**Survey drone for hire: product brief**

**Who and why**
- A rental firm hires out electric fixed-wing survey drones to surveyors and mine operators. Crews change weekly, landings are often rough, and repairs are made by swapping parts.

**Performance**
- Span 3 m. Take-off mass at most 10 kg, and 7.5 kg ready to fly without payload.
- Payload up to 4.4 kg. The usual camera is up to 100 × 60 × 65 mm. It needs a protected view straight down, 50 mm across, and must not upset the balance.
- 1.5 hours of survey at about 19 m/s.
- 30 m/s in level flight, to get home against wind. Structure and controls good for 35 m/s.
- 4 g in flight at full mass.
- 3 g landings on a paved strip, with only the wheels touching the ground.

**Must fit**
- The firm's battery pack: 22.2 V, 22 Ah, 91 × 196 × 64 mm, 2.4 kg.
- Drive power up to 1,300 W.
- A van: nothing longer than 1.7 m when packed.

**Use**
- One trained person rigs it in 20 minutes with hand tools.
- The motor can be isolated from outside the closed aircraft.
- It spends days in a parked van, from −20 to +60 °C with the battery removed. The controls must stay free over that range.

**Business**
- 100 a year.
- A premium product: flying days lost cost the firm more than parts do, but money spent on looks is wasted.
- The maker is a small airframe workshop. It lays up no composites itself, and the volume pays for no moulds.

# The design

**What ten kilograms asks of a 3 m wing**

I start with the wing. A root chord near 290 mm, tapering to 168 mm before the tips, gives about 0.66 m². At 10 kg and a lift coefficient of 1.3 it stalls at √(2 × 98 / (1.225 × 0.66 × 1.3)) = 13.7 m/s. Survey speed is well above that, and flaps help on a short strip.

At 4 g each half carries 196 N, centred about 0.65 m out, so the centre sees 128 N m. At 35 m/s the air pressure is 750 Pa, which sizes the controls and the tail.

The van rules out a one-piece wing. I split it at the pod, which leaves halves of about 1.46 m. The halves slide onto two bought carbon tubes. The main one is 20 mm outside and 16 mm inside, ground to 19.9, with a section modulus of 450 mm³: 128 N m gives 284 MPa. A 16 × 12 tube would see about 480 MPa, too much for an aircraft that strangers fly. The second tube, 10 × 8, holds the wing's angle. Both reach 346 mm out, past the two tail booms at 318. The booms' moment reaches the pod as twist in the skins, for the thin tube couldn't carry it in bending. One M4 screw a side keeps each wing on.

Beyond the tubes, a plywood web with 6 × 2 carbon caps takes over. There the outer wing still gives 72 N m; over 27 mm between caps and 12 mm² of cap that is about 220 MPa.

**Propeller, booms and tail**

A propeller in the nose would blow dirt over the camera window and disturb the airspeed probe. I put it behind the pod, so two booms carry the tail past it. The 381 mm propeller clears each boom by at least 318 − 9 − 191 = 118 mm.

For the tail I weigh two fins with a flat tailplane against an inverted V. The first takes three surfaces and two corner joints. The V takes two panels, two servos and one joint at the top, and it too ties the boom ends together. At 35 m/s and a lift coefficient of 1 a panel makes 750 Pa × 0.045 m² = 34 N; 0.92 m behind the pylon that is 31 N m, or about 145 MPa in an 18 × 16 carbon tube. The booms sit 80 mm deep in the wing pylons and 72 mm deep in the tail sockets, with an M3 cross bolt at each end. Aluminium ferrules give the bolts solid metal inside the thin tube. The flap's hinge line crosses each pylon, so the pylon's rear end is a saddle that goes down with the flap.

The motor is a direct-drive outrunner on its own two ball bearings. Rated torque is 1.25 N m; at 0.0227 N m per ampere that is 55 A. With about 3 A for its own losses the motor draws 58 A, or 1.29 kW, inside the 1,300 W and the 80 A controller. At 8,700 rpm the 254 mm pitch advances 36.8 m/s.

**Skins without moulds**

Moulded laminate would be lightest, but this shop can't lay it. Printed nylon suits double curves, so pod shells, pylons, tips, tail and control surfaces are sintered PA12, split to fit the printer. For the wing it loses: a square metre of skin weighs 0.8 kg in 0.8 mm nylon and 0.35 kg in 0.5 mm birch plywood. The plywood goes on ribs and spruce stringers, with its grain at 45° to take twist. It can't be bent round the nose, so the leading edge is printed, with rebates for the skins. Formers, ribs and the battery tray are laser-cut plywood that slots together and so jigs itself.

Nylon grows by about 0.1 mm per metre and kelvin, and the plywood wing hardly at all. An aileron's farthest hinge is 350 mm from the one beside its horn; 40 K moves it 1.4 mm. So only the hinge beside the horn locates a flap or aileron lengthwise. At the others a tongue slides 2.2 mm each way on a pin.

**Control forces**

Full aileron at 35 m/s takes 750 Pa × 0.038 m² × 0.053 m × 0.2 = 0.30 N m. The servo stalls at 0.9 N m, or 1.02 at the horn, and I allow a third of that, 0.34, for holding. A tail surface at 25° takes 750 × 0.023 × 0.069 × 0.25 = 0.30 N m, against 0.62 at stall but only 0.21 for holding. Full tail deflection at top speed must therefore be brief. Flaps are for approach speed only. The nose wheel carries about an eighth of the weight with 4 mm of trail, so its 1 N m servo has plenty.

**Keeping the blades off the runway**

With the legs unloaded, the blade tip is 38 mm above the ground. A 3 g landing puts 147 N on each main leg. In 8 mm 7075 plate, at the outer bolt hole, 147 N × 279 mm / 347 mm³ = 118 MPa, about a quarter of the alloy's yield. The wheel rises 13 mm; with the nose wheel down, the blade tip falls 1.58 times that, 21 mm. A 6 mm leg has 0.42 of the stiffness and would let the tip fall 49 mm, into the ground. The legs bolt to an 8 mm aluminium plate that joins them and keeps their bending out of the nylon.

**Pod, wiring and rigging**

The battery goes forward to balance the motor. The payload hangs at the centre of gravity, on a belly door with a floor of 66 × 102 mm over a 60 mm clear window. There are 74 mm up to the electronics deck. At 4 g, 4.4 kg puts 173 N on the door's four M3 screws; the front two are nearer the load and take about 51 N each. The deck lifts out through the hatch after two screws, with its electronics on it.

Air enters by two belly inlets, passes battery and controller, cools the motor and leaves through slots under the cowl. Heavy 10 AWG leads run from the pack through an arming plug in the right flank to the controller. A 15 A fused tap ahead of that plug keeps the servos alive when it is pulled. Each wing has one nine-pole plug. The booms carry their leads inside, with concentric contacts that mate at any angle.

In the shop the plywood frame is bonded first and the shells close round it. Each open wing is bonded to its sleeves while they sit on the pod's tubes, so it can't bind later. In the field the order is tubes, wings, battery, booms, tail, propeller, hatch, and the arming plug last.

**Against the brief**

- Span 3 m: met. Longest packed piece about 1.46 m of 1.7: met.
- Ready to fly at 7.5 kg: missed. My weight sum is about 8.0 kg; nylon and aluminium cost the difference. Half a kilogram must come off, plus what longer legs add. The pod's third of a square metre of nylon, at 1 mm instead of 1.5, would give only 0.17 kg; the gear plate, the plywood and the fittings must give the rest, and how thin they all can be has to be worked out.
- Take-off at 10 kg: not shown even with 2 kg of payload and this battery, since 8.0 + 2 leaves nothing for longer legs; the half kilogram must come off first.
- Payload 4.4 kg: missed in flight. The bay is sized for it, but it would leave no mass for any battery. Even 7.5 kg ready to fly leaves only 2.5 kg, so I ask the buyer: is that enough, or may take-off mass rise to 11.9 kg, plus what a wing and legs to match would add?
- Camera size, downward view and balance: met, with 102 × 66 × 74 mm for the camera and 60 mm for its view. The nose wheel's eighth, with the aircraft standing 2° nose-up, puts the centre of gravity near station 472, so 2 kg at 466 moves it about 1 mm.
- 1.5 hours: to be tested. With a lift-to-drag ratio of 14 and 65% drive efficiency, cruise takes about 205 W, and the electronics some 9 W; 80% of 488 Wh lasts 1.8 hours.
- 30 m/s level, and 35 m/s for the structure: to be tested, flutter included.
- Controls at 35 m/s: to be tested for the ailerons, where an estimated 0.30 N m leaves little of the 0.34 allowed; missed for the tail, whose servos can reach full deflection but not hold it for long. At that speed the autopilot is set to hold no more than half travel, which takes 0.15 of the 0.21 N m allowed. Flights must show that this is enough control, or 0.8 N m servos must go in.
- 4 g: to be tested. The 284 MPa in the main tube and 220 in the caps must be set against their makers' strengths, and a proof load must confirm the bonds.
- 3 g landing: met by legs and blades with the aircraft level, while the gear plate's bonds need a drop test; missed in a steep flare. Each degree of extra nose-up takes 4.6 mm, so beyond about 5° the blades strike. Even level, they touch at roughly 1.1 m/s of sink. Longer legs must cure that, and they add mass; the steepest flare has to be worked out to set their length.
- Battery fit: met, with 104 mm between the side frames and 205 mm from former to deck. Drive power of 1,300 W: met, with 1.29 kW at rated torque. Short peaks of 1.5 N m would draw about 70 A, or 1.55 kW, so the autopilot, which reads the pack's current and voltage, is set to cap the draw at 1,300 W, at some cost in climb. That leaves 1.26 N m. Cooling at full power is to be tested.
- Free controls from −20 to +60 °C: met, 1.4 of 2.2 mm.
- Outside isolation: met. The main motor circuit has no fuse beyond the pack's own protection, whose trip current must be checked against the 10 AWG leads.
- Rigging in 20 minutes: to be tested. Without its battery the aircraft would sit down on its tail, and the crew would have to level the propeller and hold the nose during a change. So each aircraft needs a plywood stand, still to be drawn, to be set under the boom bands before the battery comes out. At full mass the bands are 221 mm up; a stand 215 mm high would keep the blades about 30 mm off the ground. Longer legs will lift the bands, and the stand must then grow by as much.
- Repair by swapping parts: legs, booms, tail and electronics come off by screws and plugs. Spare wings aren't shown to fit, as each is bonded on one pod's tubes; a master jig must set all sleeves alike.
- 100 a year without moulds: met for the moulds; the wing skins need only forms to bend them over. Whether the shop has the hours for two a week must be worked out. Price: not costed, and due before release.

The model that follows has neither the lighter parts, the longer legs nor the stand yet. I won't release it for the series before all three are in, a first aircraft has passed the open tests and the buyer has answered on payload.

design.py (build123d, millimetres) builds the pieces and their assembly, and ends with product, the parts list, where each made piece names the folder of its shop programs. Its other words: bodies: what moves as one, the first standing still; joins: how the copies of a body hold; joints: a tree, each at 0 in the pose drawn; stops: copies that meet at the end of a range; loops: pins that close a linkage; rolls: how it runs on the floor; cables: drawn only; order: each copy with the way it comes from, and how far; show: about six seconds of the product at work; along: threaded on before the wire is fixed; carries: the load of its use; yearly: how many are made in a year; spec: the ratings, loads, sizes and flows of such a product; drives: what moves each axis; tools: tool points with their payload; balances: it walks, flies, swims or balances. Part 1 of 5:

FILE: design.py
"""Albatross: an electric twin-boom pusher drone of 3 m span with an inverted V-tail.

A station is a distance aft of the nose, so y = -station. Heights hold with the booms level;
STANCE then sets the aircraft on its wheels. Left copies stand in the mirror image of the right ones' places.
"""

import math
from functools import cache

from build123d import *


GLUE = 0.1  # bond line
PLAY = 0.2  # of a tab in its slot, and of a tube in a printed or cut hole
LEAD_IN = 0.5
PLY, THICK_PLY, BLOCK_PLY = 3, 6, 12
PILOT = 1.7  # for a 2.2 tapping screw
CLEAR = {2: 2.2, 2.2: 2.5, 3: 3.4, 4: 4.5, 5: 5.5}  # clearance holes
GROOVE_W, GROOVE_DEPTH = 0.6, 0.3  # of a seam that is only a line in the skin

WALL = 1.5
POD = [  # station, half width, keel, widest line, back, fullness above and below that line (0.55 is an ellipse)
    (3, 5, 140, 144, 149, 0.55, 0.55),
    (14, 18, 135, 145, 162, 0.54, 0.57),
    (32, 33, 130, 147, 182, 0.52, 0.60),
    (60, 52, 125, 151, 208, 0.50, 0.63),
    (100, 72, 120, 156, 233, 0.49, 0.66),
    (150, 89, 116, 161, 250, 0.49, 0.68),
    (215, 102, 114, 166, 263, 0.49, 0.68),
    (290, 107, 113, 171, 271, 0.49, 0.68),
    (350, 105, 115, 175, 275, 0.48, 0.68),
    (410, 99, 119, 179, 277, 0.46, 0.67),
    (480, 89, 128, 187, 278, 0.46, 0.65),
    (560, 74, 142, 201, 277, 0.48, 0.62),
    (630, 58, 160, 216, 274.5, 0.51, 0.59),
    (690, 43, 183, 229, 271.5, 0.54, 0.56),
    (735, 34, 201, 235.5, 270, 0.55, 0.55)]
NOSE_SEAM, POD_SEAM = 32, 405  # both seams fit the shells to the printer
LAP_W, LAP_T = 5, 3  # each side of the centre seam
FRONT_LAPS = [(42, 78, 0, 150), (100, 130, 0, 150), (142, 398, 0, 170)]  # laps of the centre seam: stations, heights
REAR_LAPS = [(568, 690, 0, 200), (442, 690, 250, 300)]
RING_FLANGE = (6, 4, 57)  # in the front shells, against the ring former: length, depth, x of both ends
NOSE_Z, NOSE_SPIGOT = 152, 26
HATCH_EDGE = [(20, 198), (293, 198), (399, 262), (399, 300)]  # station, height
HATCH_GAP, SILL, HATCH_TONGUE_W = 0.4, 5, 8
FAIRING_SEAM, TAIL_CONE_SEAM = [(29, 398), (28, 428), (38, 460), (54, 485)], 708  # on the pod's back: x, station
STUB_SEAMS_Z = 254  # they lie above this height
HATCH_TONGUE = [(55.7, 203.5), (65, 210.7), (65, 203.5), (50.6, 190.8), (48.6, 193.1), (55.7, 199.3)]  # station, height
LATCH_AT, LATCH_Z, LATCH_TRAVEL = 422, 267, 6
PITOT_D, PITOT_Z = 4, 144.5
STATIC_AT, STATIC_L = (90.2, 165, 180), 12  # the static port, flush in the right flank: x, station, height
NAIL_NOTCH = (18, 14, 5)  # to lift the hatch by: x, length, width
CAMERA_AT, RANGER_AT = (-18, 372), (20, 372)  # x, station
INLET_X, INLET_RAMP = 29, (131, 136)  # two submerged ram inlets in the belly; heights of the ramp's ends
INLET = [(55, 4), (80, 7), (100, 14), (122, 20)]  # station, half width
OUTLET, OUTLET_ANGLES = (26, 8), (-60, -30, 0, 30, 60)  # under the cowl
ARMING_AT, ARMING_SOCKET, SWITCH_AT, SWITCH_D = (95, 445, 198), (22, 11, 18), 466, 7  # face, station, height

# ---- Payload bay, under the deck and at the centre of gravity; the payload rides on its door
DOOR_END, DOOR_W, DOOR_CORNER = 545, 102, 10  # it starts at the shells' seam, on the ring former's rim
DOOR_SCREWS, DOOR_BOSS, DOOR_RAIL_Z, DOOR_RAIL_W = [(side * 46, -station) for station in (425, 525) for side in (1, -1)], 9, 158, 11.5
DOOR_RAIL_TABS, DOOR_WALLS = (452, 498), (446, 486)  # stations
DOOR_SEAT = 3  # under the screws' heads
FLOOR_SPAN, FLOOR_W, FLOOR_Z, FLOOR_T = (414, 516), 66, 144, 2
WINDOW_AT, WINDOW_D, GLASS, GLASS_Z = 466, 60, (62, 2), 134
PAYLOAD_H, PAYLOAD_STRAPS, PAYLOAD_STRAP_W = 72, (424.5, 507.5), 16
PAYLOAD_SOCKET, PAYLOAD_SOCKET_Z = (18, 12, 10), 199  # on the rear former

# ---- Frame inside the pod
FORMERS = (134, POD_SEAM - THICK_PLY / 2, 560)  # stations of their front faces
FRAME_X = 53.5
TRAY_Z, GEAR_Z, DECK_Z, DECK_FRONT, DECK_W = 134, 200, 218, 342, 112
FRAME_FRONT_Z, FRAME_STEP = 172, (265, 292)  # the side frames are lower beside the battery
FORMER_TOPS, RING_W = (188, 262, 229), 11  # of the ring former, the top of its opening
FRAME_NECK_Z = 141  # where the side frames pass the ring former
FRAME_WINDOWS = [(150, 205, 145, 164), (215, 270, 145, 164), (280, 345, 145, 164), (355, 392, 145, 202),
                 (418, 478, 174, 208), (488, 548, 174, 208)]  # stations, heights
FRAME_TAB_Z = ((143, 159), (180, 194))  # in the front and the rear former
TRAY_TABS, TAB = (170, 270, 370), 24
BATTERY = (91, 196, 64)
BATTERY_AT, STRAPS, STRAP_W, STRAP_T = 236, (200, 300), 20, 1.2
AVIONICS_AT, AVIONICS_TRAY, DAMPER_PITCH, DAMPER_H = 371, (108, 54, 2), (94, 40), 10
DAMPER_D, DAMPER_NECK = 11, 6
AUTOPILOT = (84, 44, 13)
RAIL_W, DECK_SCREW_X = 18, 46  # the deck is screwed to a rail under the autopilot
BOARD_AT, BOARD, BOARD_PITCH, SPACER_H = 450, (96, 72, 1.6), (86, 62), 5
ON_DECK = DECK_Z + PLY + GLUE
UNITS = {  # size and the middle of the underside
    "esc": ((30, 66, 18), (25, -523, ON_DECK)), "video": ((24, 36, 9), (-40, -530, ON_DECK)),
    "gnss": ((28, 28, 9), (-34, -20, GLUE)), "airspeed": ((20, 16, 8), (-28, 10, GLUE))}  # the last two on the nose plate
RECEIVER, RADIO, UPPER_ROW_Z = (16, 30, 7), (26, 46, 11), 205  # on the left side frame, opposite the current sensor and its fuse
FUSE_HOLDER = (14, 26, 10)
AERIALS = {"telemetry": (79, 10, 1), "control": (35, 9, 1), "video": (20, 9, 1)}  # strip dipoles; the nylon shells let their waves through
SENSOR_AT, SENSOR = (322, 182), (14, 48, 22)  # the current sensor on the right side frame: station, height
BOARD_PADS = {"supply": (41, 15), "autopilot power": (22, 30), "autopilot signals": (-8, 30), "steering": (-29, 30),
              "right wing": (24, -30), "left wing": (-24, -30), "video": (-41, 14), "payload": (-41, -12)}

# ---- Drive
THRUST_TILT, SPINNER_AT, SPINNER_Z = 3.6, 771, 238
# The thrust line: z aft, y up
THRUST = Plane((0, -SPINNER_AT, SPINNER_Z), (1, 0, 0), (0, -math.cos(math.radians(THRUST_TILT)), math.sin(math.radians(THRUST_TILT)))).location
COWL_FRONT, COWL_END, COWL_R, COWL_SPIGOT = -41, -1.5, (35, 26.6), 12
MOTOR_BAY_R, FIREWALL_R = 33, 34.5
MOTOR_D, MOTOR_L, MOTOR_FRONT, MOTOR_PCD, MOTOR_SHAFT = 50, 52, -60, 30, 6
MOTOR_HEAD = 9  # of the countersunk M4 screws
MOTOR_VENT_R, MOTOR_VENT_D, FIREWALL_VENT = 15.5, 9, (58, 24)
MOUNT_T, MOUNT_PITCH, MOUNT_HUB, MOUNT_ARM, MOUNT_BORE = 4, 40, 40, 8, 12
FIREWALL_FACE = MOTOR_FRONT - MOUNT_T
SPINNER = [(25.6, 4), (21.8, 27), (14.8, 50), (8, 67), (0.8, 81)]  # radius, length
BACKPLATE_D, BACKPLATE_T, BACKPLATE_HUB_D, BACKPLATE_HUB_H, SPINNER_PCD = 52, 4, 24, 10, 36
PROP_D, PROP_PITCH, PROP_HUB_D, PROP_HUB_H, PROP_BORE = 381, 254, 25, 12, 8  # 15 x 10 inch
# Sections of a blade: radius, chord, thickness
BLADE = [(7, 16, 8), (24, 19, 7), (48, 28, 5.5), (80, 33, 4.2), (120, 30, 3.2), (160, 21, 2.2), (182, 13, 1.5), (PROP_D / 2, 6, 1)]

# ---- Wing, in its own frame: the flat underside is z = 0
INCIDENCE, DIHEDRAL, WING_AT, WING_Z = 1, 1.1, 500, 238
WING = Pos(0, -WING_AT, WING_Z) * Rot(INCIDENCE, -DIHEDRAL, 0) * Pos(0, WING_AT, 0)
LEADING_EDGE, SWEEP, CHORD, TAPER = 415, 0.026, 292, 0.091  # at the centre line, and per mm of span
FOIL_TOP = [(0, 0.035), (0, 0.07), (0.1, 0.132), (0.3, 0.158), (0.6, 0.117), (1, 0.01)]  # Bezier poles in chords; a Clark Y
FOIL_NOSE = [(0, 0.035), (0, 0.012), (0.04, 0), (0.15, 0)]
ROOT, SEAM, TIP_SEAM = 63, 725, 1360  # the tip is a piece of its own
SKIN = 0.5
# Plywood can't be bent round the nose: the skins lie in the rebates of a printed leading edge, in lengths that fit the printer
SKIN_LANDS = {"upper": (FOIL_TOP, 0.11, 0.18), "lower": (FOIL_NOSE, 0.4, 0.58)}  # the curve, and where on it the skin starts and its rebate ends
NOSE_SEAMS, NOSE_ROOM = (ROOT, 394, SEAM, 1042, TIP_SEAM), 0.052  # in chords, all that the leading edge reaches
LINING = SKIN + GLUE
THIN = 0.8  # printed walls of wing and tail
LAND = LINING + THIN  # the inside of the leading edge
# Sections of the root stub: x, growth forward, aft, and up at the trailing edge
STUB = [(ROOT - 0.3, 0, 0, 0), (54, 1, 2, 1), (46, 2, 6, 4), (37, 4, 15, 11), (24, 5, 19, 18), (8, 5, 19, 18)]
STUB_WALL = 4
# Sections of the tip: x, leading and trailing edge, droop, roll
TIP = [(TIP_SEAM + 0.2, 379.6, 547.9, 0, 0), (1400, 386, 543, 0, 0), (1436, 401, 540, 1, 5),
       (1464, 419, 538, 5, 17), (1483, 440, 538, 12, 38), (1493, 466, 538, 25, 66)]
TIP_WALL = 1
TIP_ROOM = [(x + step, front + aft, *rest) for (x, front, *rest), step, aft in zip(TIP, (1.5, 0, 0, 0, 0), (0.5, 1, 1.5, 3, 5))]
ROOT_RIB_T = 4
RIBS = (ROOT + ROOT_RIB_T / 2, 180, 295, 343.5, 477.5, 531.5, 628, SEAM, 860, 1000, 1135, 1271, 1349)
SPAR_CHORD, CAP_W, CAP_T = 0.19, 6, 2
SPAR_TAB = (9, 23)  # heights of the spar's tab in the root rib
STRINGER = (3, 4)  # spruce: width, depth
ROOT_STRINGERS, OUTER_STRINGERS = (0.48,), (0.32, 0.45, 0.58)  # in chords
STRINGERS = {  # skin, first and last rib, places; the pylon and the servo bays break them
    "Upper root": ("upper", 1, 3, ROOT_STRINGERS), "Lower root": ("lower", 1, 2, ROOT_STRINGERS), "Upper outer": ("upper", 4, 12, OUTER_STRINGERS),
    "Lower middle": ("lower", 4, 9, OUTER_STRINGERS), "Lower outer": ("lower", 10, 12, OUTER_STRINGERS)}
RIB_HOLES, RIB_HOLE_D = (0.255, 0.385, 0.515), 0.07  # between the stringers, in chords
FLAP_SPAN, FLAP_LINE = (64.5, 474.5), (613.5, 576.5)
AILERON_SPAN, AILERON_LINE = (534.5, 1268), (577, 521.5)
END_GAP, HINGE_GAP, HINGE_Z = 1.5, 0.6, 4.5
GROWTH = 1  # more gap at the ends that lie far from a horn, since nylon grows with heat and the plywood wing does not
FLAP_BEVEL, RIB_PITCH, VENT_CHORD = 4, 62, 0.42  # of the printed surfaces
SURFACE_PARTS = {  # the seams at the flap's saddle and in the outer aileron fit them to the printer
    "flap": {"inner": (FLAP_SPAN[0], 347), "outer": (347, FLAP_SPAN[1] - GROWTH)},
    "aileron": {"inner": (AILERON_SPAN[0] + GROWTH, SEAM), "middle": (SEAM, 1000), "outer": (1000, AILERON_SPAN[1] - GROWTH)}}
# Each seam has a carbon rod of its own, which is bonded in the seam only and slides in the ribs: length, and where each starts
SURFACE_RODS = {"flap": (230, (170,)), "aileron": (150, (113, 361))}
FLAP_RANGE, AILERON_RANGE, RUDDERVATOR_RANGE, STEERING_RANGE = (0, 35), (-20, 20), (-25, 25), (-30, 30)  # trailing edge down is +
FLAP_HINGES, AILERON_HINGES, TAIL_HINGES = (30, 160, 300, 385), (25, 165, 360, 545, 710), (30, 170, 320)  # along each hinge line
FLAP_HORN, AILERON_HORN, TAIL_HORN = 198, 396, 306
PEG_D, PEG_L, ROD_D = 3, 10, 4  # hinge points and carbon rods
# The hinge point beside its horn locates a flap or aileron; at the other hinges a tongue slides on the pin of a wide fork
FLOATING_HINGES = {name: [x for x in hinges if x != min(hinges, key=lambda other: abs(other - horn))]
                   for name, hinges, horn in (("flap", FLAP_HINGES, FLAP_HORN), ("aileron", AILERON_HINGES, AILERON_HORN))}
FORK_W, FORK_GAP, FORK_PIN_D, FORK_EYE = 10, 6, 1.2, 1.3
NECK = (1.6, 2.4)  # of the tongue: width and height
KNUCKLE_D, KNUCKLE_ROOM = 3.4, (4, 15)  # its room in the surface's nose: diameter and length
HINGE_BLOCK = (16, 8, 9)  # spruce, ahead of the rear spars, so that every peg is bonded over its whole length
ESCAPE, ESCAPE_PITCH, ESCAPE_Z = (10, 5.5), 31, 1.5  # slots in the hinge gap, through which the powder is blown out
JOINERS = {"main": (483, 259.7, 20, 16), "rear": (575, 254.7, 10, 8)}  # station, height, outside, inside
JOINER_REACH = 346  # both pass the pylon, and take the boom's moment straight to the pod
SLEEVE_WALL, SLEEVE_FLOAT = 1, 1  # the rear sleeve finds its place in slotted ribs before its bond sets
RETAINER_AT, PLUG_AT, ROOT_PLUG = (445, 14.5), (535, 14), (7, 24, 10)  # station and height at the root
WING_TAB, WING_TAB_HEAD = (20, 14, 6), (5, 26)  # its reach into the pod, width and thickness; its head behind the root rib
RETAINER_SCREW = (12, 12.5)  # its head: inboard of the root, above the tab's middle
ROOT_SOCKET_L, ROOT_SOCKET_PLAY = 14, 2  # the socket hangs on its lead, and passes freely through the stub
LEAD_HOLE_AT, LEAD_HOLE = (553, 10), (18, 10)

# ---- Booms
BOOM_X, BOOM_Z, BOOM_D, BOOM_BORE, BOOM_ENDS = 318, 274, 18, 16, (510, 1435)
BOOM = Pos(BOOM_X, 0, BOOM_Z)
BOOM_BOLT, BOLT_SEAT, BOLT_BOSS, SOCKET_R = 26, 12.5, 8, 11  # the cross bolt from the boom's end, its head from the axis
FERRULE_L, FERRULE_BORE, FERRULE_FLANGE, BOOM_PLUG_L = 34, 13, 1.5, 7
FERRULE_ROOM, DRILL_POINT = (12, 13), 140  # behind the plug: diameter, depth
FERRULE_WAY, FERRULE_WAY_X = 3.4, 4.2  # the lead passes the bolt in a hole of its own
BAND_D, BAND_L, BAND_AT = 20, 12, 1349
# Sections of a pylon: station, half width, crest above the boom's axis
PYLON = [(435, 3, -1), (444, 11, 2), (466, 19, 6.5), (500, 25, 10.8), (540, 27, 11.6), (597, 27, 11.6)]
PYLON_FOOT = 499
PYLON_SEAMS = ((466, 17), (538, 25))  # station, half width
SADDLE = [(586, 27), (630, 25.5), (666, 22)]  # station, half width
SADDLE_DROP = 4

# ---- Tail, in the frame of the right panel: x runs down it to the boom's axis, z out of its upper face
TAIL_SLOPE = 35
TAIL = BOOM * Rot(0, TAIL_SLOPE, 0)
TAIL_ROOT, TAIL_TOP = (-28, 1430, 1586), (-364, 1520, 1630)  # x, leading and trailing edge
TAIL_LINE = (1571, 1507)  # the hinge line at the top and at the root
TAIL_FOIL = [(0, 0), (0, 0.03), (0.1, 0.061), (0.3, 0.068), (0.6, 0.051), (1, 0.005)]
TAIL_FILLET = [(TAIL_ROOT[0] + GLUE, 0), (-21, 1), (-16, 7), (-12, 24), (-8, 46), (-3, 54)]  # x, growth forward
SOCKET = [(SOCKET_R, 1363), (SOCKET_R, 1500), (9.8, 1545), (6.5, 1580), (1.5, 1600)]  # radius, station
SOCKET_SEAMS = (1420, 1543)
TAIL_SPAR, TONGUE_AT, TONGUE = 13, 26, (12, 16, 4.5)  # ahead of the hinge line; length, width, thickness

# ---- Servos and linkages
SERVOS = {"wing": (30, 10, 35, 7.5), "tail": (23.5, 8, 22, 5.5)}  # length, thickness, height, axis from the end
STEERING_SERVO = (40.4, 20, 36.7, 10.1)
EARS, EAR_T, EAR_PITCH, EAR_DROP = 54.5, 2.5, (10, 49.5), 7.5  # of the steering servo; their top lies EAR_DROP under the case's
LUG, LUG_T, LUG_DROP = 3.5, 2, 10
ARM_R, ARM_T, ARM_RISE = 15, 2, 6
HORN_R, HORN_T, HORN_TANG = 17, 2, (6, 16, 3)  # tang from, to, and its top above the hinge line
BALL_D, BALL_L, LINK_L, LINK_GRIP = 4.8, 5, 14, 6
RODS = {"wing": 50, "tail": 25}
WING_SERVO_RISE = 2  # above the hinge line
BAYS = {"wing": (-52, 19, -38, 24), "tail": (-37, 17, -27, 22)}  # covers, about the servo's arm
COVER_T, COVER_INSET, BLISTER_X, BLISTER_R = 1.2, 4, (-6.5, 8.5), 19.5
FRAME_RIM, FRAME_FLANGE = (3, 6), 4  # of a wing servo's frame: width and height of its rim, and the flange that is bonded on the skin
TAIL_COVER_SEAT = (-8.3, -6)  # outer and inner face at its screws
SERVO_PLUG, SERVO_PLUG_Y = (4, 10, 8), 3  # each half of the connector that is taped to a servo's foot, and where the halves meet

# ---- Landing gear
WHEEL_D, WHEEL_W, HUB_D, HUB_W, AXLE_D = 72, 22, 36, 16, 5
MAIN_AXLE, NOSE_AXLE, RAKE = (535, 38), (80, 22), 5  # station, height
LEG_T = 8
LEG_BEND_R = 8 * LEG_T  # what the hard alloy bears cold
LEG_LINE = [(3, GEAR_Z - LEG_T / 2), (73, GEAR_Z - LEG_T / 2), (296, 86), (296, 26)]  # middle of the plate: x, height
LEG_TOP, LEG_FOOT = (598, 38), (MAIN_AXLE[0], 20)  # station, width
LEG_RUN_ON = 25  # degrees of the ankle's bend that the taper runs on into
LEG_BOLTS, GEAR_PLATE_T, GEAR_PLATE_END = (12, 39), 8, 640
SHOULDER_D, COLLAR_D, COLLAR_L, END_PLAY = 10, 12, 5, 0.3
COLLAR_REACH = (HUB_W + COLLAR_L) / 2 + END_PLAY  # from the middle of the wheel
FLAT, FLAT_L = 0.4, 4  # ground under every set screw
TRACK, AXLE_STUD, AXLE_RELIEF = 2 * BOOM_X, LEG_T + 7, (3.8, 2)  # the relief's diameter and width
AXLE_SHOULDER = TRACK / 2 - HUB_W / 2 - END_PLAY - LEG_LINE[-1][0] - LEG_T / 2
AXLE_JOURNAL = HUB_W + 2 * END_PLAY + COLLAR_L + LEAD_IN
STRUT_R, STRUT_JOG, STRUT_OFFSET, STRUT_KNEE, STRUT_END = 10, 55, 24, 54, 14  # bend radius, angle and offset of the fork, its height, the axle's end
NOSE_PLATE_Z, STRUT_BLOCK, BLOCK_PITCH = 150, (34, 20, 24), 24  # along the strut
NOSE_GEAR = Pos(0, -NOSE_AXLE[0], NOSE_AXLE[1]) * Rot(RAKE, 0, 0)
STEERING_Z = NOSE_PLATE_Z + EAR_DROP + ARM_RISE  # top of the servo's arm
STEERING_HUB, STEERING_HUB_D, STEERING_TIP_D = NOSE_PLATE_Z + THICK_PLY + PLAY, 13, 7
STEERING_HUB_H = STEERING_Z - STEERING_HUB
THRUST_COLLAR_Z = NOSE_PLATE_Z - STRUT_BLOCK[2] - PLAY - COLLAR_L / 2
STRUT_BORE = AXLE_D + 0.1
NOSE_UP = math.degrees(math.atan2(MAIN_AXLE[1] - NOSE_AXLE[1], MAIN_AXLE[0] - NOSE_AXLE[0]))
STANCE = Pos(0, -MAIN_AXLE[0], WHEEL_D / 2) * Rot(NOSE_UP, 0, 0) * Pos(0, MAIN_AXLE[0], -MAIN_AXLE[1])

BASE = (Align.CENTER, Align.CENTER, Align.MIN)
HANG = (Align.CENTER, Align.CENTER, Align.MAX)


# ================================================================ Places and plain features

def twin(place):
    """The place on the left that mirrors a place on the right."""
    turn = Plane(place)
    flip = lambda v: Vector(-v.X, v.Y, v.Z)
    return Plane(flip(turn.origin), -flip(turn.x_dir), flip(turn.z_dir)).location


def pair(*places):
    return [side for place in places for side in (place, twin(place))]


def with_mirror(*shapes):
    return [*shapes, *(shape.mirror(Plane.YZ) for shape in shapes)]


def facing(at, way):
    """A place whose z points that way."""
    return Plane(at, z_dir=way).location


def spot(place, *at):
    return (place * Pos(*at)).position


def between(a, b, share):
    return a + (b - a) * share


def block(x0, x1, y0, y1, z0, z1):
    return Solid.make_box(x1 - x0, y1 - y0, z1 - z0, Plane((x0, y0, z0)))


def pin(a, b, d):
    a, b = Vector(a), Vector(b)
    return Solid.make_cylinder(d / 2, (b - a).length, Plane(a, z_dir=b - a))


def turned(*profile):
    """A body of revolution about z, from radii and heights."""
    return Solid.revolve(Face(Wire.make_polygon([(r, 0, z) for r, z in profile])), 360, Axis.Z)


def bore(d, depth, clear=2):
    """A hole down from z = 0, with its lead-in."""
    r = d / 2
    return turned((0, -depth), (r, -depth), (r, -LEAD_IN), (r + LEAD_IN, 0), (r + LEAD_IN, clear), (0, clear))


def across(points, x0, x1):
    """A side view (y, z) drawn out along x."""
    return Solid.extrude(Face(Wire.make_polygon([(x0, y, z) for y, z in points])), (x1 - x0, 0, 0))


def upright(points, z0, z1):
    """A plan (x, y) drawn out along z."""
    return Solid.extrude(Face(Wire.make_polygon([(x, y, z0) for x, y in points])), (0, 0, z1 - z0))


def groove(sheet, *bodies):
    """A seam in the top of the bodies, where a thin upright sheet meets it."""
    return sheet.cut(*(Pos(0, 0, -GROOVE_DEPTH) * body for body in bodies))


def cross_sheet(station, x0, x1, z0, z1):
    return block(x0, x1, -station - GROOVE_W / 2, GROOVE_W / 2 - station, z0, z1)


def grid(across_x, along_y):
    return [(x * across_x / 2, y * along_y / 2) for x in (1, -1) for y in (1, -1)]


# ================================================================ Aerofoils

def bezier(poles, t):
    """Point and direction on a Bezier curve."""
    poles = [Vector(p) for p in poles]
    while len(poles) > 2:
        poles = [between(a, b, t) for a, b in zip(poles, poles[1:])]
    return between(*poles, t), (poles[1] - poles[0]).normalized()


def foil_point(poles, front, chord, t, inset=0):
    """Point (y, z) and direction on one side of an aerofoil, inset from its surface."""
    point, way = bezier([(-front - u * chord, h * chord) for u, h in poles], t)
    side = 1 if poles[1][1] > poles[0][1] else -1
    return point + Vector(-way.Y, way.X) * (side * inset), way


def foil_curve(poles, front, chord, inset=0, start=0, end=1):
    steps = 2 * len(poles)
    marks = [between(start, end, (k / steps) ** 1.3) for k in range(steps + 1)]
    at = lambda t: foil_point(poles, front, chord, t, inset)[0]
    rates = [(at(t + 1e-6) - at(t)) / 1e-6 for t in (start, end)]
    return Edge.make_spline([at(t) for t in marks], rates, parameters=marks, scale=False)


def closed(upper, lower):
    """The outline between two curves that run the same way."""
    ends = [Edge.make_line(upper @ t, lower @ t) for t in (1, 0) if (upper @ t - lower @ t).length > 1e-4]
    return Wire([upper, *ends[:1], lower, *ends[1:]])


def wing_plan(x):
    """Leading edge and chord."""
    return LEADING_EDGE - SWEEP * x, CHORD - TAPER * x


def wing_foil(front, chord, inset=0, end=1, top=FOIL_TOP):
    upper, nose = foil_curve(top, front, chord, inset, end=end), foil_curve(FOIL_NOSE, front, chord, inset)
    heel = Vector((upper @ 1).X, inset)
    return Wire([upper, Edge.make_line(upper @ 1, heel), Edge.make_line(heel, nose @ 1), nose])


def wing_top(x, station, inset=0):
    """Height of the upper surface above the underside."""
    low, high = 0, 1
    for _ in range(30):
        t = (low + high) / 2
        point = foil_point(FOIL_TOP, *wing_plan(x), t, inset)[0]
        low, high = (t, high) if -point.X < station else (low, t)
    return point.Y


def spanwise(sections, ruled=True):
    """A loft through (x, outline) pairs."""
    return Solid.make_loft([Plane.YZ.offset(x) * outline for x, outline in sections], ruled)


def wing_body(x0, x1, inset=0, end=1):
    return spanwise([(x, wing_foil(*wing_plan(x), inset, end)) for x in (x0, x1)])


@cache
def stub_body():
    """The wing's root on the pod, growing inboard into its fillets."""
    sections = []
    for x, forward, aft, up in STUB:
        front, chord = wing_plan(ROOT)
        chord += forward + aft
        top = [(u, h * wing_plan(ROOT)[1] / chord + up / chord * u ** 4) for u, h in FOIL_TOP]
        top[0] = FOIL_TOP[0]
        sections.append((x, wing_foil(front - forward, chord, top=top)))
    return WING * spanwise(sections, ruled=False)


def tip_body(inset=0, rows=TIP, end=1):
    return Solid.make_loft([Pos(x, 0, -droop) * Rot(0, roll, 0) * (Plane.YZ * wing_foil(front, back - front, inset, end))
                            for x, front, back, droop, roll in rows])


def tail_plan(x):
    share = (x - TAIL_ROOT[0]) / (TAIL_TOP[0] - TAIL_ROOT[0])
    front, back = (between(a, b, share) for a, b in zip(TAIL_ROOT[1:], TAIL_TOP[1:]))
    return front, back - front


def tail_foil(front, chord, inset=0, end=1, thickness=1):
    return closed(*(foil_curve([(u, side * h * thickness) for u, h in TAIL_FOIL], front, chord, inset, end=end) for side in (1, -1)))


def tail_body(x0, x1, inset=0, end=1):
    return spanwise([(x, tail_foil(*tail_plan(x), inset, end)) for x in (x0, x1)])


@cache
def socket_body():
    """The tail's end of a boom, with the fillet that rises into the panel."""
    front, chord = tail_plan(TAIL_ROOT[0])
    fillet_body = spanwise([(x, tail_foil(front - grow, chord + grow, thickness=chord / (chord + grow))) for x, grow in TAIL_FILLET], ruled=False)
    side = [Vector(r, -station) for r, station in SOCKET]
    outline = Wire([Edge.make_line(side[0], side[1]), Edge.make_spline(side[1:], [(0, -1, 0), (-1, -2, 0)]),
                    *Wire.make_polygon([side[-1], (0, side[-1].Y), (0, side[0].Y), side[0]], close=False).edges()])
    return Solid.revolve(Face(outline), 360, Axis.Y).fuse(fillet_body)


def apex_body(section):
    """A section of the panel's top, turned about an axis below the ridge to meet the other panel."""
    x = TAIL_TOP[0] - GLUE
    corner = spot(TAIL, x, 0, 0)
    hub = Axis((0, 0, corner.Z - corner.X / math.tan(math.radians(TAIL_SLOPE))), (0, -1, 0))
    return Solid.revolve(TAIL * (Plane.YZ.offset(x) * section), 2 * TAIL_SLOPE, hub)


# ================================================================ Pod and pylon surfaces

def pod_section(row, inset):
    station, half, keel, middle, back, above, below = POD[row]
    before, after = POD[max(row - 1, 0)], POD[min(row + 1, len(POD) - 1)]
    lean = lambda i: inset * math.hypot(1, (after[i] - before[i]) / (after[0] - before[0]))
    half, keel, back = half - lean(1), keel + lean(2), back - lean(4)
    quarter = lambda x, z, full: Edge.make_bezier(*[(a, -station, b) for a, b in ((x, middle), (x, between(middle, z, full)), (x * full, z), (0, z))])
    return Wire([quarter(half, back, above), quarter(-half, back, above), quarter(-half, keel, below), quarter(half, keel, below)])


@cache
def pod_body(inset=0, first=1):
    return Solid.make_loft([pod_section(row, inset) for row in range(first, len(POD))])


def pod_cut(plane, inset=WALL + GLUE):
    """The room inside the pod where a plane cuts it, as a face in that plane's own coordinates."""
    cut = pod_body(inset).intersect(Face.make_rect(2000, 2000, plane))
    return plane.location.inverse() * cut.faces()[0]


def station_plane(station):
    """Across the pod, seen from behind."""
    return Plane.XZ.offset(station)


BOOM_IN_WING = WING.inverse() * BOOM


def boom_point(station):
    """The boom's axis in the wing's frame."""
    return spot(BOOM_IN_WING, 0, -station, 0)


def hump(station, half, crest, shoulder):
    """A pylon's section: upright sides in the wing, and flanks that sweep up to the crest."""
    centre, edges = boom_point(station), []
    for side in (1, -1):
        foot = wing_top(centre.X + side * half, station) + 1
        top = max(centre.Z + crest, foot + 0.5)
        poles = [(side * x, between(foot, top, z)) for x, z in shoulder(half)]
        edges.append([Vector(centre.X + x, -station, z) for x, z in poles])
    right, left = edges
    low = [Vector(p.X, p.Y, LINING) for p in (left[0], right[0])]
    flat = [Edge.make_line(right[-1], left[-1])] if (right[-1] - left[-1]).length > 1 else []
    left[-1] = left[-1] if flat else right[-1]
    return Wire([Edge.make_bezier(*right), *flat, Edge.make_bezier(*left[::-1]), *Wire.make_polygon([left[0], *low, right[0]], close=False).edges()])


def pylon_body():
    return Solid.make_loft([hump(*row, lambda w: [(w, 0), (0.42 * w, 0.1), (0.62 * w, 1), (0, 1)]) for row in PYLON])


def saddle_body():
    land = BOOM_D / 2 + 2
    return Solid.make_loft([hump(*row, -SADDLE_DROP, lambda w: [(w, 0), (0.55 * w, 0.1), (land + 0.5, 0.4), (land, 1)]) for row in SADDLE])


# ================================================================ Hinge lines and linkages
# On a hinge line x runs outboard and y forward. A linkage's place lies on that line, in the outer face of its horn.

def hinge_line(span, line, z):
    return Plane((span[0], -line[0], z), (span[1] - span[0], line[0] - line[1], 0), (0, 0, 1)).location


def line_station(span, line, x, ahead=0):
    """The station at x of a hinge line, or of a parallel ahead of it."""
    slope = (line[1] - line[0]) / (span[1] - span[0])
    return line[0] + slope * (x - span[0]) - ahead * math.hypot(1, slope)


FLAP_HINGE = hinge_line(FLAP_SPAN, FLAP_LINE, HINGE_Z)
AILERON_HINGE = hinge_line(AILERON_SPAN, AILERON_LINE, HINGE_Z)
TAIL_SPAN = (TAIL_TOP[0], TAIL_ROOT[0])
TAIL_HINGE = hinge_line(TAIL_SPAN, TAIL_LINE, 0)
TAIL_SKEW = (TAIL_LINE[0] - TAIL_LINE[1]) / (TAIL_SPAN[1] - TAIL_SPAN[0])
TAIL_HINGE_L = math.hypot(TAIL_SPAN[1] - TAIL_SPAN[0], TAIL_LINE[0] - TAIL_LINE[1])
STEERING = NOSE_GEAR * Plane((0, 0, STEERING_Z), (0, 0, 1), (0, 1, 0)).location
HORN_EYE = Vector(0, 0, -HORN_R)


def bay(kind):
    """From a linkage's place to its servo's axis, in the outer face of the arm."""
    rise = WING_SERVO_RISE if kind == "wing" else 0
    reach = RODS[kind] + 2 * (LINK_L - LINK_GRIP)
    return Pos(0, math.sqrt(reach ** 2 - (HORN_R + rise - ARM_R) ** 2), rise)


def eyes(kind):
    """The pins of the servo's arm and of the horn."""
    return spot(bay(kind), 0, 0, -ARM_R), HORN_EYE


def link_places(kind):
    arm, horn = eyes(kind)
    return [Plane(a + Vector(BALL_L / 2, 0, 0), (1, 0, 0), b - a).location for a, b in ((arm, horn), (horn, arm))]


def pin_places(kind, x):
    return [Pos(eye) * Pos(x, 0, 0) * Rot(0, 90, 0) for eye in eyes(kind)]


SERVO_IN_BAY = Plane((-ARM_RISE, 0, 0), (0, 0, -1), (1, 0, 0)).location
ARM_IN_BAY = SERVO_IN_BAY * Rot(0, 0, -90)
WING_BAYS = (FLAP_HINGE * Pos(FLAP_HORN, 0, 0) * bay("wing"), AILERON_HINGE * Pos(AILERON_HORN, 0, 0) * bay("wing"))
TAIL_BAY = TAIL_HINGE * Pos(TAIL_HORN, 0, 0) * bay("tail")
BAY_FLOOR = LINING - HINGE_Z - WING_SERVO_RISE  # the underside of a servo frame, from the servo's axis
UPSIDE_DOWN = Rot(180, 0, 0)


def lugs(kind):
    """The servo's two screws in its bay."""
    length, _, _, axis = SERVOS[kind]
    return [(-ARM_RISE - LUG_DROP, y) for y in (axis + LUG, axis - length - LUG)]


def servo_plug_place(kind):
    return Pos(-ARM_RISE - SERVOS[kind][2] - GLUE - SERVO_PLUG[0] / 2, SERVO_PLUG_Y, 0)


def cover_screws(kind):
    x0, x1, y0, y1 = BAYS[kind]
    rows = (y0 + COVER_INSET, y1 - COVER_INSET) if kind == "wing" else (y0 / 2,)
    return [(x, y) for x in (x0 + COVER_INSET, x1 - COVER_INSET) for y in rows]


def bay_outline(kind, grow=0):
    x0, x1, y0, y1 = BAYS[kind]
    with BuildSketch() as outline:
        with Locations(((x0 + x1) / 2, (y0 + y1) / 2)):
            RectangleRounded(x1 - x0 + 2 * grow, y1 - y0 + 2 * grow, max(COVER_INSET + grow, 1))
    return outline.face()


def bay_prism(kind, grow, z0, z1):
    return Solid.extrude(Pos(0, 0, z0) * bay_outline(kind, grow), (0, 0, z1 - z0))


# ================================================================ Pod

def hatch_zone(gap=0):
    """All that lies above the hatch's edge."""
    (front, low), (knee, _), (back, high), (_, top) = HATCH_EDGE
    return across([(-front, low + gap), (-knee, low + gap), (gap - back, high + gap), (gap - back, top), (-front, top)], -150, 150)


def slice_of_pod(front, back):
    return block(-150, 150, -back, -front, 0, 400)


def behind_seam(gap):
    """All that lies behind the shells' seam, which steps forward to the hatch's rear edge on top."""
    back, high = HATCH_EDGE[2]
    seam, crown = -POD_SEAM - gap, -back - gap
    return across([(seam, 0), (seam, high + gap), (crown, high + gap), (crown, 400), (-800, 400), (-800, 0)], -150, 150)


def make_nose_cone():
    with BuildPart() as cone:
        add(pod_body(first=0))
        split(bisect_by=station_plane(NOSE_SEAM - GLUE), keep=Keep.BOTTOM)
        with BuildSketch(station_plane(NOSE_SEAM - GLUE)):
            with Locations((0, NOSE_Z)):
                Circle(NOSE_SPIGOT / 2 - GLUE)
        extrude(amount=4)
        add(pin((0, -NOSE_SEAM / 2, NOSE_Z), (0, -2 * NOSE_SEAM, NOSE_Z), NOSE_SPIGOT - 2 * WALL - PLAY), mode=Mode.SUBTRACT)
        add(pin((0, 0, PITOT_Z), (0, -NOSE_SEAM, PITOT_Z), PITOT_D + PLAY), mode=Mode.SUBTRACT)
    return cone.part


STATIC_PORT = facing((STATIC_AT[0], -STATIC_AT[1], STATIC_AT[2]), (-1, 0, 0))


def inlet(grow):
    """The right inlet's duct, or with its walls: it widens and sinks toward the lip."""
    (front, _), (lip, _), (low, high) = INLET[0], INLET[-1], INLET_RAMP
    with BuildPart() as duct:
        with BuildSketch(Plane.XY.offset(100)):
            with BuildLine():
                right, left = (Spline(*[(INLET_X + side * (half + grow), -station) for station, half in INLET]) for side in (1, -1))
                Line(right @ 0, left @ 0)
                Line(right @ 1, left @ 1)
            make_face()
        extrude(amount=50)
        split(bisect_by=Plane((0, -front, low + grow), z_dir=(0, high - low, lip - front)), keep=Keep.BOTTOM)
    return Pos(0, grow, 0) * duct.part


@cache
def front_shell():
    front, knee, back = ((-station, z) for station, z in HATCH_EDGE[:3])
    edge = [front, knee, [between(a, b, 0.99) for a, b in zip(knee, back)]]
    band = across([*((y, z - SILL) for y, z in edge), *((y, z + SILL) for y, z in edge[::-1])], -150, 150)
    lip_face, (length, depth, end) = WALL + HATCH_GAP, RING_FLANGE
    flange = block(end, 150, GLUE - FORMERS[1], length - FORMERS[1], 0, 400) - pod_body(WALL + depth)
    with BuildPart() as room:
        add(pod_body(WALL) & slice_of_pod(NOSE_SEAM + 2, POD_SEAM + 5))
        add(band - pod_body(lip_face + WALL), mode=Mode.SUBTRACT)  # the sill and its lip stay
        add(with_mirror(flange, inlet(WALL)), mode=Mode.SUBTRACT)
    with BuildPart() as shell:
        add(pod_body() & slice_of_pod(NOSE_SEAM, POD_SEAM))
        add(behind_seam(-GLUE), mode=Mode.SUBTRACT)
        add(room.part, mode=Mode.SUBTRACT)
        add(hatch_zone() - pod_body(lip_face), mode=Mode.SUBTRACT)
        with Locations((0, PLAY - HATCH_TONGUE[0][0], HATCH_EDGE[0][1])):  # the hatch's tongue stops in this notch
            Box(HATCH_TONGUE_W + 2 * HATCH_GAP, 2 * SILL, 2 * SILL, align=(Align.CENTER, Align.MAX, Align.MIN), mode=Mode.SUBTRACT)
        add(facing((0, -NOSE_SEAM, NOSE_Z), (0, 1, 0)) * bore(NOSE_SPIGOT, 5), mode=Mode.SUBTRACT)
        add(NOSE_GEAR * pin((0, 0, 80), (0, 0, 120), COLLAR_D + 3), mode=Mode.SUBTRACT)  # the strut goes in with its collar
        with BuildSketch(Plane.XY.offset(TRAY_Z)):  # windows in the belly
            with Locations((CAMERA_AT[0], -CAMERA_AT[1])):
                Circle(12)
            with Locations((RANGER_AT[0], -RANGER_AT[1])):
                SlotOverall(32, 16, rotation=90)
        extrude(amount=-40, mode=Mode.SUBTRACT)
        add(with_mirror(inlet(0)), mode=Mode.SUBTRACT)
        add(STATIC_PORT * pin((0, 0, -2), (0, 0, STATIC_L), PITOT_D + PLAY), mode=Mode.SUBTRACT)
    return shell.part


def make_hatch():
    back = HATCH_EDGE[2][0] - HATCH_GAP
    with BuildPart() as hatch:
        add(pod_body() & hatch_zone(HATCH_GAP))
        add(pod_body(WALL), mode=Mode.SUBTRACT)
        add(groove(block(-GROOVE_W / 2, GROOVE_W / 2, -POD_SEAM, 0, HATCH_EDGE[0][1] + 2, 300), pod_body()), mode=Mode.SUBTRACT)
        add(across([(-station, z) for station, z in HATCH_TONGUE], -HATCH_TONGUE_W / 2, HATCH_TONGUE_W / 2))  # hooks under the lip
        add(block(-5, 5, -back, 3 - back, LATCH_Z - 4, LATCH_Z + 8.7))  # keeper of the latch
        add(facing((0, -back, LATCH_Z), (0, -1, 0)) * bore(CLEAR[3], 5), mode=Mode.SUBTRACT)
        with BuildSketch(Plane.XY.offset(HATCH_EDGE[2][1])):
            with Locations(*[(side * NAIL_NOTCH[0], -back) for side in (1, -1)]):
                SlotOverall(*NAIL_NOTCH[1:])
        extrude(amount=20, mode=Mode.SUBTRACT)
    return hatch.part


def joiner_axis(name, x=0):
    """A place on a joiner's axis, z outboard."""
    station, z = JOINERS[name][:2]
    return Plane((x, -station, z), (0, 1, 0), (1, 0, 0)).location


def root_place(at):
    """A place in the right wing's root face; x runs outboard as the joiners do."""
    return Pos(spot(WING, ROOT, -at[0], at[1])) * Rot(INCIDENCE, 0, 0)


RETAINER = root_place(RETAINER_AT)
RETAINER_HEAD = RETAINER * Pos(-RETAINER_SCREW[0], 0, RETAINER_SCREW[1])
ROOT_CONNECTOR = root_place(PLUG_AT) * Plane((0, 0, 0), (0, 1, 0), (-1, 0, 0)).location  # z inboard


def arming_place(station):
    return Plane((ARMING_AT[0], -station, ARMING_AT[2]), (0, 1, 0), (1, 0, 0)).location


COWL_SCREWS = [THRUST * Pos(0, 0, COWL_FRONT - COWL_SPIGOT / 2) * Rot(0, side * 90, 0) * Pos(0, 0, MOTOR_BAY_R + WALL) for side in (1, -1)]


def back_seams():
    """The seams of the fairing between the wings, and of the tail cone."""
    with BuildPart() as sheet:
        with BuildSketch(Plane.XY.offset(STUB_SEAMS_Z)):
            with BuildLine():
                outer, inner = (Spline(*[(x + step, -station) for x, station in FAIRING_SEAM]) for step in (0, -GROOVE_W))
                Line(outer @ 0, inner @ 0)
                Line(outer @ 1, inner @ 1)
            make_face()
            add(window(-5, FAIRING_SEAM[-1][0] + 2, -FAIRING_SEAM[-1][1] - GROOVE_W / 2, GROOVE_W / 2 - FAIRING_SEAM[-1][1]))
        extrude(amount=30)
        split(bisect_by=Plane.YZ.offset(GROOVE_W))
    fairing = groove(sheet.part, pod_body(), stub_body())
    return [*with_mirror(fairing), groove(cross_sheet(TAIL_CONE_SEAM, -28, 28, STUB_SEAMS_Z, 300), pod_body(), *with_mirror(stub_body()))]


def door_zone(gap=0):
    with BuildPart() as zone:
        with BuildSketch(Plane.XY.offset(DOOR_RAIL_Z)):
            add(window(gap - DOOR_W / 2, DOOR_W / 2 - gap, gap - DOOR_END, DOOR_CORNER - POD_SEAM, DOOR_CORNER - gap))
        extrude(amount=-50)
    return zone.part


def make_payload_door():
    """Carries the payload on a floor over its window; four screws draw it up against the rails."""
    (x, front), (_, back) = DOOR_SCREWS[0], DOOR_SCREWS[-1]
    with BuildPart() as frame:
        with BuildSketch(Plane.XY.offset(FLOOR_Z)):  # walls lead from the window's well to the bosses
            with Locations((0, -WINDOW_AT)):
                Circle(GLASS[0] / 2 + WALL + GLUE)
            add([window(-x, x, -station - WALL / 2, -station + WALL / 2) for station in DOOR_WALLS])
        extrude(amount=-30)
        with BuildSketch(Plane.XY.offset(DOOR_RAIL_Z - 4)):
            add(both(x - WALL / 2, x + WALL / 2, back, front))
        extrude(amount=-40)
        with Locations(*[(*at, DOOR_RAIL_Z) for at in DOOR_SCREWS]):
            Cylinder(DOOR_BOSS / 2, 45, align=HANG)
        add(pod_body(WALL / 2), mode=Mode.INTERSECT)
    with BuildPart() as door:
        add(pod_body() & door_zone(HATCH_GAP) & behind_seam(HATCH_GAP))
        add(pod_body(WALL), mode=Mode.SUBTRACT)
        add(frame.part)
        with BuildSketch(Plane.XY.offset(FLOOR_Z)):
            add(window(-FLOOR_W / 2, FLOOR_W / 2, -FLOOR_SPAN[1], -FLOOR_SPAN[0], 1))
        extrude(amount=-FLOOR_T)
        with Locations((0, -WINDOW_AT, FLOOR_Z)):
            CounterBoreHole(WINDOW_D / 2, GLASS[0] / 2 + GLUE, FLOOR_Z - GLASS_Z + GLUE, 40)
        with Locations(*[Pos(*at, DOOR_RAIL_Z - 45) * UPSIDE_DOWN for at in DOOR_SCREWS]):
            CounterBoreHole(CLEAR[3] / 2, 3.1, 45 - DOOR_SEAT, 50)
    return door.part

@cache
def rear_shell():
    stub_face, leg_z = STUB[0][0], LEG_LINE[0][1]
    up_to = lambda z: THRUST * block(-200, 200, -300, 200, -400, z)
    reach, width, thick = WING_TAB
    with BuildPart() as boss:  # round the wing's tab and its screw
        add(RETAINER * block(-reach - 3, -1, -width / 2 - 3, width / 2 + 3, -thick / 2 - 3, thick / 2 + 2))
        add(RETAINER_HEAD * block(-6, RETAINER_SCREW[0] - 1, -6, 6, -RETAINER_SCREW[1], 5))
    stub_room = WING * spanwise([(x, wing_foil(*wing_plan(ROOT), WALL, 0.9)) for x in (STUB[-1][0] + 2, stub_face - STUB_WALL)]) - boss.part
    with BuildPart() as right:  # what is cut on each side
        add(RETAINER * block(-reach - 1, -1, -width / 2 - LEAD_IN, width / 2 + LEAD_IN, -thick / 2 - LEAD_IN, (thick + GLUE) / 2))
        with BuildSketch(Plane(RETAINER * Pos(-2, 0, -LEAD_IN / 2) * Plane.YZ.location)):  # the mouth for the wing's tab
            Rectangle(width + 2 * LEAD_IN - PLAY, thick + LEAD_IN - PLAY)
        extrude(amount=2.5, taper=-30)
        add(RETAINER_HEAD * turned((0, -22), (CLEAR[4] / 2, -22), (CLEAR[4] / 2, 0), (4.2, 0), (4.2, 5), (0, 5)))
        with BuildSketch(Plane(ROOT_CONNECTOR).offset(-0.1)):
            RectangleRounded(ROOT_PLUG[1] + 2 * ROOT_SOCKET_PLAY, ROOT_PLUG[2] + 2 * ROOT_SOCKET_PLAY, ROOT_SOCKET_PLAY)
        extrude(amount=STUB_WALL + 2)
        with BuildSketch(Plane.YZ.offset(LEG_BOLTS[1])):
            with Locations((-LEG_TOP[0], leg_z - 0.8)):
                Rectangle(LEG_TOP[1] + 2, LEG_T + 2.6)
        extrude(amount=50)
        with Locations(*[(x, -LEG_TOP[0], leg_z - 5) for x in LEG_BOLTS]):
            Cylinder(5.5, 80, align=HANG)  # the key reaches the legs' bolts, and cooling air leaves
    seat, seat_wall = (WING * wing_body(x, 2 * ROOT, -grow) for x, grow in ((stub_face, HATCH_GAP), (stub_face - STUB_WALL, HATCH_GAP + WALL)))
    with BuildPart() as room:
        add(pod_body(WALL) & up_to(FIREWALL_FACE - THICK_PLY))
        add(with_mirror(seat_wall), mode=Mode.SUBTRACT)
        add(with_mirror(boss.part), mode=Mode.SUBTRACT)
    with BuildPart() as shell:
        add(pod_body() & behind_seam(GLUE))
        add(up_to(COWL_FRONT - GLUE), mode=Mode.INTERSECT)
        add(with_mirror(seat), mode=Mode.SUBTRACT)  # the wings lie in the pod's shoulders
        add(with_mirror(stub_body()))
        add(room.part, mode=Mode.SUBTRACT)
        add(with_mirror(stub_room), mode=Mode.SUBTRACT)
        add(THRUST * turned((0, FIREWALL_FACE - 10), (FIREWALL_R + GLUE, FIREWALL_FACE - 10), (FIREWALL_R + GLUE, FIREWALL_FACE),
                            (MOTOR_BAY_R, FIREWALL_FACE), (MOTOR_BAY_R, 0), (0, 0)), mode=Mode.SUBTRACT)
        add(block(-6, 6, -LATCH_AT - 16, 12 - LATCH_AT, LATCH_Z + 4 + GLUE, LATCH_Z + 9.4))  # pad of the latch
        with BuildSketch(Plane(arming_place((ARMING_AT[1] + SWITCH_AT) / 2 - 3))):
            RectangleRounded(46, ARMING_SOCKET[1] + 6, 5)
        extrude(amount=-12)
        holes = [door_zone(), *with_mirror(*right.solids()),
                 *(joiner_axis(name, -100) * pin((0, 0, 0), (0, 0, 200), JOINERS[name][2] + 2 * SLEEVE_WALL + PLAY) for name in JOINERS),
                 arming_place(ARMING_AT[1]) * block(*(side * (size + PLAY) / 2 for size in ARMING_SOCKET[:2] for side in (-1, 1)), -15, 5),
                 arming_place(SWITCH_AT) * bore(SWITCH_D + PLAY, 15),
                 *(place * turned((0, -4), (CLEAR[2.2] / 2, -4), (CLEAR[2.2] / 2, 0), (2.5, 0), (2.5, 4), (0, 4)) for place in COWL_SCREWS)]
        add(holes, mode=Mode.SUBTRACT)
        add(back_seams(), mode=Mode.SUBTRACT)
        with BuildSketch(Plane.XY.offset(LATCH_Z)):
            with Locations((0, -LATCH_AT - LATCH_TRAVEL / 2)):
                SlotCenterToCenter(LATCH_TRAVEL, 4, rotation=90)
        extrude(amount=20, mode=Mode.SUBTRACT)
    return shell.part


def shell_half(whole, side, laps):
    """The right (1) or left (-1) half of a shell. The right one carries the laps that the left one is bonded on."""
    zones = lambda x: [block(x, LAP_W, -back, -front, low, high) for front, back, low, high in laps]
    strips = [(pod_body(inset) & zone) - pod_body(WALL + GLUE + LAP_T)
              for inset, x in ((WALL + GLUE, -LAP_W), (WALL - 0.5, 1)) for zone in zones(x) if side == 1]
    with BuildPart() as half:
        add(whole)
        split(bisect_by=Plane.YZ.offset(side * GLUE / 2), keep=Keep.TOP if side == 1 else Keep.BOTTOM)
        for strip in strips[::-1]:
            add(strip)
    return half.part


def make_front_shell(side):
    return shell_half(front_shell(), side, FRONT_LAPS)


def make_rear_shell(side):
    return shell_half(rear_shell(), side, REAR_LAPS)


def make_cowl():
    spigot_r, front, thin = MOTOR_BAY_R - PLAY, COWL_FRONT - COWL_SPIGOT, 1.2
    screw_z = COWL_FRONT - COWL_SPIGOT / 2
    with BuildPart() as cowl:
        with BuildSketch(Plane.XZ):
            Polygon((spigot_r - WALL, front), (spigot_r - LEAD_IN, front),
                    (spigot_r, front + LEAD_IN), (spigot_r, COWL_FRONT), (COWL_R[0], COWL_FRONT),
                    (COWL_R[1], COWL_END), (COWL_R[1] - thin, COWL_END), (spigot_r - WALL, COWL_FRONT + 11), align=None)
        revolve(axis=Axis.Z)
        with PolarLocations(0, 2):
            add(block(MOTOR_D / 2 + 2.5, spigot_r - 1, -3, 3, screw_z - 3, screw_z + 3))
            add(pin((MOTOR_D / 2, 0, screw_z), (COWL_R[0], 0, screw_z), PILOT), mode=Mode.SUBTRACT)
        for angle in OUTLET_ANGLES:
            with BuildSketch(Plane(Rot(0, 0, angle) * Plane.XZ.location)):
                with Locations((0, COWL_FRONT / 2)):
                    SlotOverall(*OUTLET, rotation=90)
            extrude(amount=COWL_R[0], mode=Mode.SUBTRACT)
    return cowl.part


# ================================================================ Plywood frame

def window(x0, x1, y0, y1, radius=0):
    """A rectangle by its limits, as a face."""
    with BuildSketch() as outline:
        with Locations(((x0 + x1) / 2, (y0 + y1) / 2)):
            RectangleRounded(abs(x1 - x0), abs(y1 - y0), radius) if radius else Rectangle(abs(x1 - x0), abs(y1 - y0))
    return outline.face()


def both(x0, x1, y0, y1, radius=0):
    return [window(side * x0, side * x1, y0, y1, radius) for side in (1, -1)]


def frame_slots(z0, z1):
    return both(FRAME_X - (PLY + PLAY) / 2, FRAME_X + (PLY + PLAY) / 2, z0 - GLUE, z1 + GLUE)


FRAME_INSIDE = FRAME_X - PLY / 2
NOSE_TABS, DECK_TAB, GEAR_TABS = (8, 28), 12, (20, 42)  # x from and to
NOSE_PLATE_BACK = (FORMERS[0] - NOSE_AXLE[0] - (NOSE_PLATE_Z + THICK_PLY) * math.sin(math.radians(RAKE))) / math.cos(math.radians(RAKE))
NOSE_PLATE_FRONT = 24
STEERING_X = bay("tail").position.Y
STEERING_MIDDLE = STEERING_SERVO[3] - STEERING_SERVO[0] / 2
EAR_HOLES = [(x, STEERING_MIDDLE + y) for x, y in grid(*EAR_PITCH)]
BLOCK_HOLES = [(side * BLOCK_PITCH / 2, 0) for side in (1, -1)]
DAMPERS = [(x, y - AVIONICS_AT) for x, y in grid(*DAMPER_PITCH)]
DECK_SCREWS = [(side * DECK_SCREW_X, -AVIONICS_AT) for side in (1, -1)]
BOARD_HOLES = [(x, y - BOARD_AT) for x, y in grid(*BOARD_PITCH)]
MOUNT_HOLES = grid(MOUNT_PITCH, MOUNT_PITCH)
MOTOR_HOLES = grid(MOTOR_PCD / math.sqrt(2), MOTOR_PCD / math.sqrt(2))
LEG_HOLES = [(side * x, -LEG_TOP[0]) for x in LEG_BOLTS for side in (1, -1)]
BARREL = 1.5  # a blind nut's barrel over its thread


def make_front_former():
    low, high = (spot(NOSE_GEAR, 0, y, z).Z for y, z in ((-NOSE_PLATE_BACK - PLY - 0.6, NOSE_PLATE_Z), (-NOSE_PLATE_BACK, NOSE_PLATE_Z + THICK_PLY)))
    outline = pod_cut(station_plane(FORMERS[0]))
    with BuildPart() as former:
        with BuildSketch(station_plane(FORMERS[0])):
            add(outline)
            add(window(-150, 150, 0, FORMER_TOPS[0]), mode=Mode.INTERSECT)
            add([*frame_slots(*FRAME_TAB_Z[0]), *both(NOSE_TABS[0] - GLUE, NOSE_TABS[1] + GLUE, low - GLUE, high + GLUE)], mode=Mode.SUBTRACT)
            add([window(-46, 46, 131, 163, 6), window(-36, 36, 125, 140, 6)], mode=Mode.SUBTRACT)  # the steering servo and its nuts are reached through here
            add(both(59, 75, 146, 182, 7), mode=Mode.SUBTRACT)  # the cooling air passes beside and under the battery
        extrude(amount=PLY)
    return former.part


def make_ring_former():
    """Both shells are bonded on its rim."""
    back = station_plane(FORMERS[1] + THICK_PLY)
    outline, crown = (pod_cut(plane, WALL + GLUE / 2) for plane in (back, station_plane(HATCH_EDGE[2][0])))
    opening = Face(outline.outer_wire().offset_2d(-RING_W)) & window(-69, 69, DECK_Z, FORMER_TOPS[1])
    with BuildPart() as former:
        with BuildSketch(station_plane(FORMERS[1])):
            add(outline)
            add(crown, mode=Mode.INTERSECT)
            add([opening, *frame_slots(FRAME_NECK_Z, DECK_Z + 1), window(-42, 42, 136, DECK_Z - 12, 10), *both(66, 86, 154, 194, 9)], mode=Mode.SUBTRACT)
            with Locations((0, LATCH_Z)):
                Circle(2.2, mode=Mode.SUBTRACT)
        extrude(amount=THICK_PLY)
    return former.part


def make_rear_former():
    outline = pod_cut(station_plane(FORMERS[2] + PLY))
    with BuildPart() as former:
        with BuildSketch(station_plane(FORMERS[2])):
            add(outline)
            add(window(-150, 150, 0, FORMER_TOPS[2]), mode=Mode.INTERSECT)
            add([*frame_slots(*FRAME_TAB_Z[1]), window(-DECK_TAB - GLUE, DECK_TAB + GLUE, DECK_Z - GLUE, DECK_Z + PLY + GLUE),
                 *both(GEAR_TABS[0] - GLUE, GEAR_TABS[1] + GLUE, GEAR_Z - GLUE, GEAR_Z + GEAR_PLATE_T + GLUE), window(-38, 38, 160, 190, 14)],
                mode=Mode.SUBTRACT)
        extrude(amount=PLY)
    return former.part


def make_side_frame():
    front, ring, rear = FORMERS
    belly = pod_cut(Plane.YZ.offset(FRAME_X + PLY / 2), WALL + 4 * GLUE)
    with BuildPart() as frame:
        with BuildSketch(Plane.YZ):
            Polygon((-front - PLY, 0), (-front - PLY, FRAME_FRONT_Z), (-FRAME_STEP[0], FRAME_FRONT_Z), (-FRAME_STEP[1], DECK_Z),
                    (-rear, DECK_Z), (-rear, FRAME_NECK_Z), (-ring, FRAME_NECK_Z), (-ring, 0), align=None)
            add(belly, mode=Mode.INTERSECT)
            add([window(-front - PLY - 1, -front, *FRAME_TAB_Z[0]), window(1 - rear, -rear - PLY, *FRAME_TAB_Z[1])])
            add([window(-s - (TAB + PLAY) / 2, -s + (TAB + PLAY) / 2, TRAY_Z - GLUE, TRAY_Z + PLY + GLUE) for s in TRAY_TABS], mode=Mode.SUBTRACT)
            add([window(-s1, -s0, z0, z1, 8) for s0, s1, z0, z1 in FRAME_WINDOWS], mode=Mode.SUBTRACT)
            add([window(-s - (TAB + PLAY) / 2, -s + (TAB + PLAY) / 2, DOOR_RAIL_Z - GLUE, DOOR_RAIL_Z + THICK_PLY + GLUE) for s in DOOR_RAIL_TABS],
                mode=Mode.SUBTRACT)
            add(window(-AVIONICS_AT - (RAIL_W + PLAY) / 2, -AVIONICS_AT + (RAIL_W + PLAY) / 2, DECK_Z - THICK_PLY, DECK_Z + 1), mode=Mode.SUBTRACT)
        extrude(amount=PLY / 2, both=True)
    return frame.part
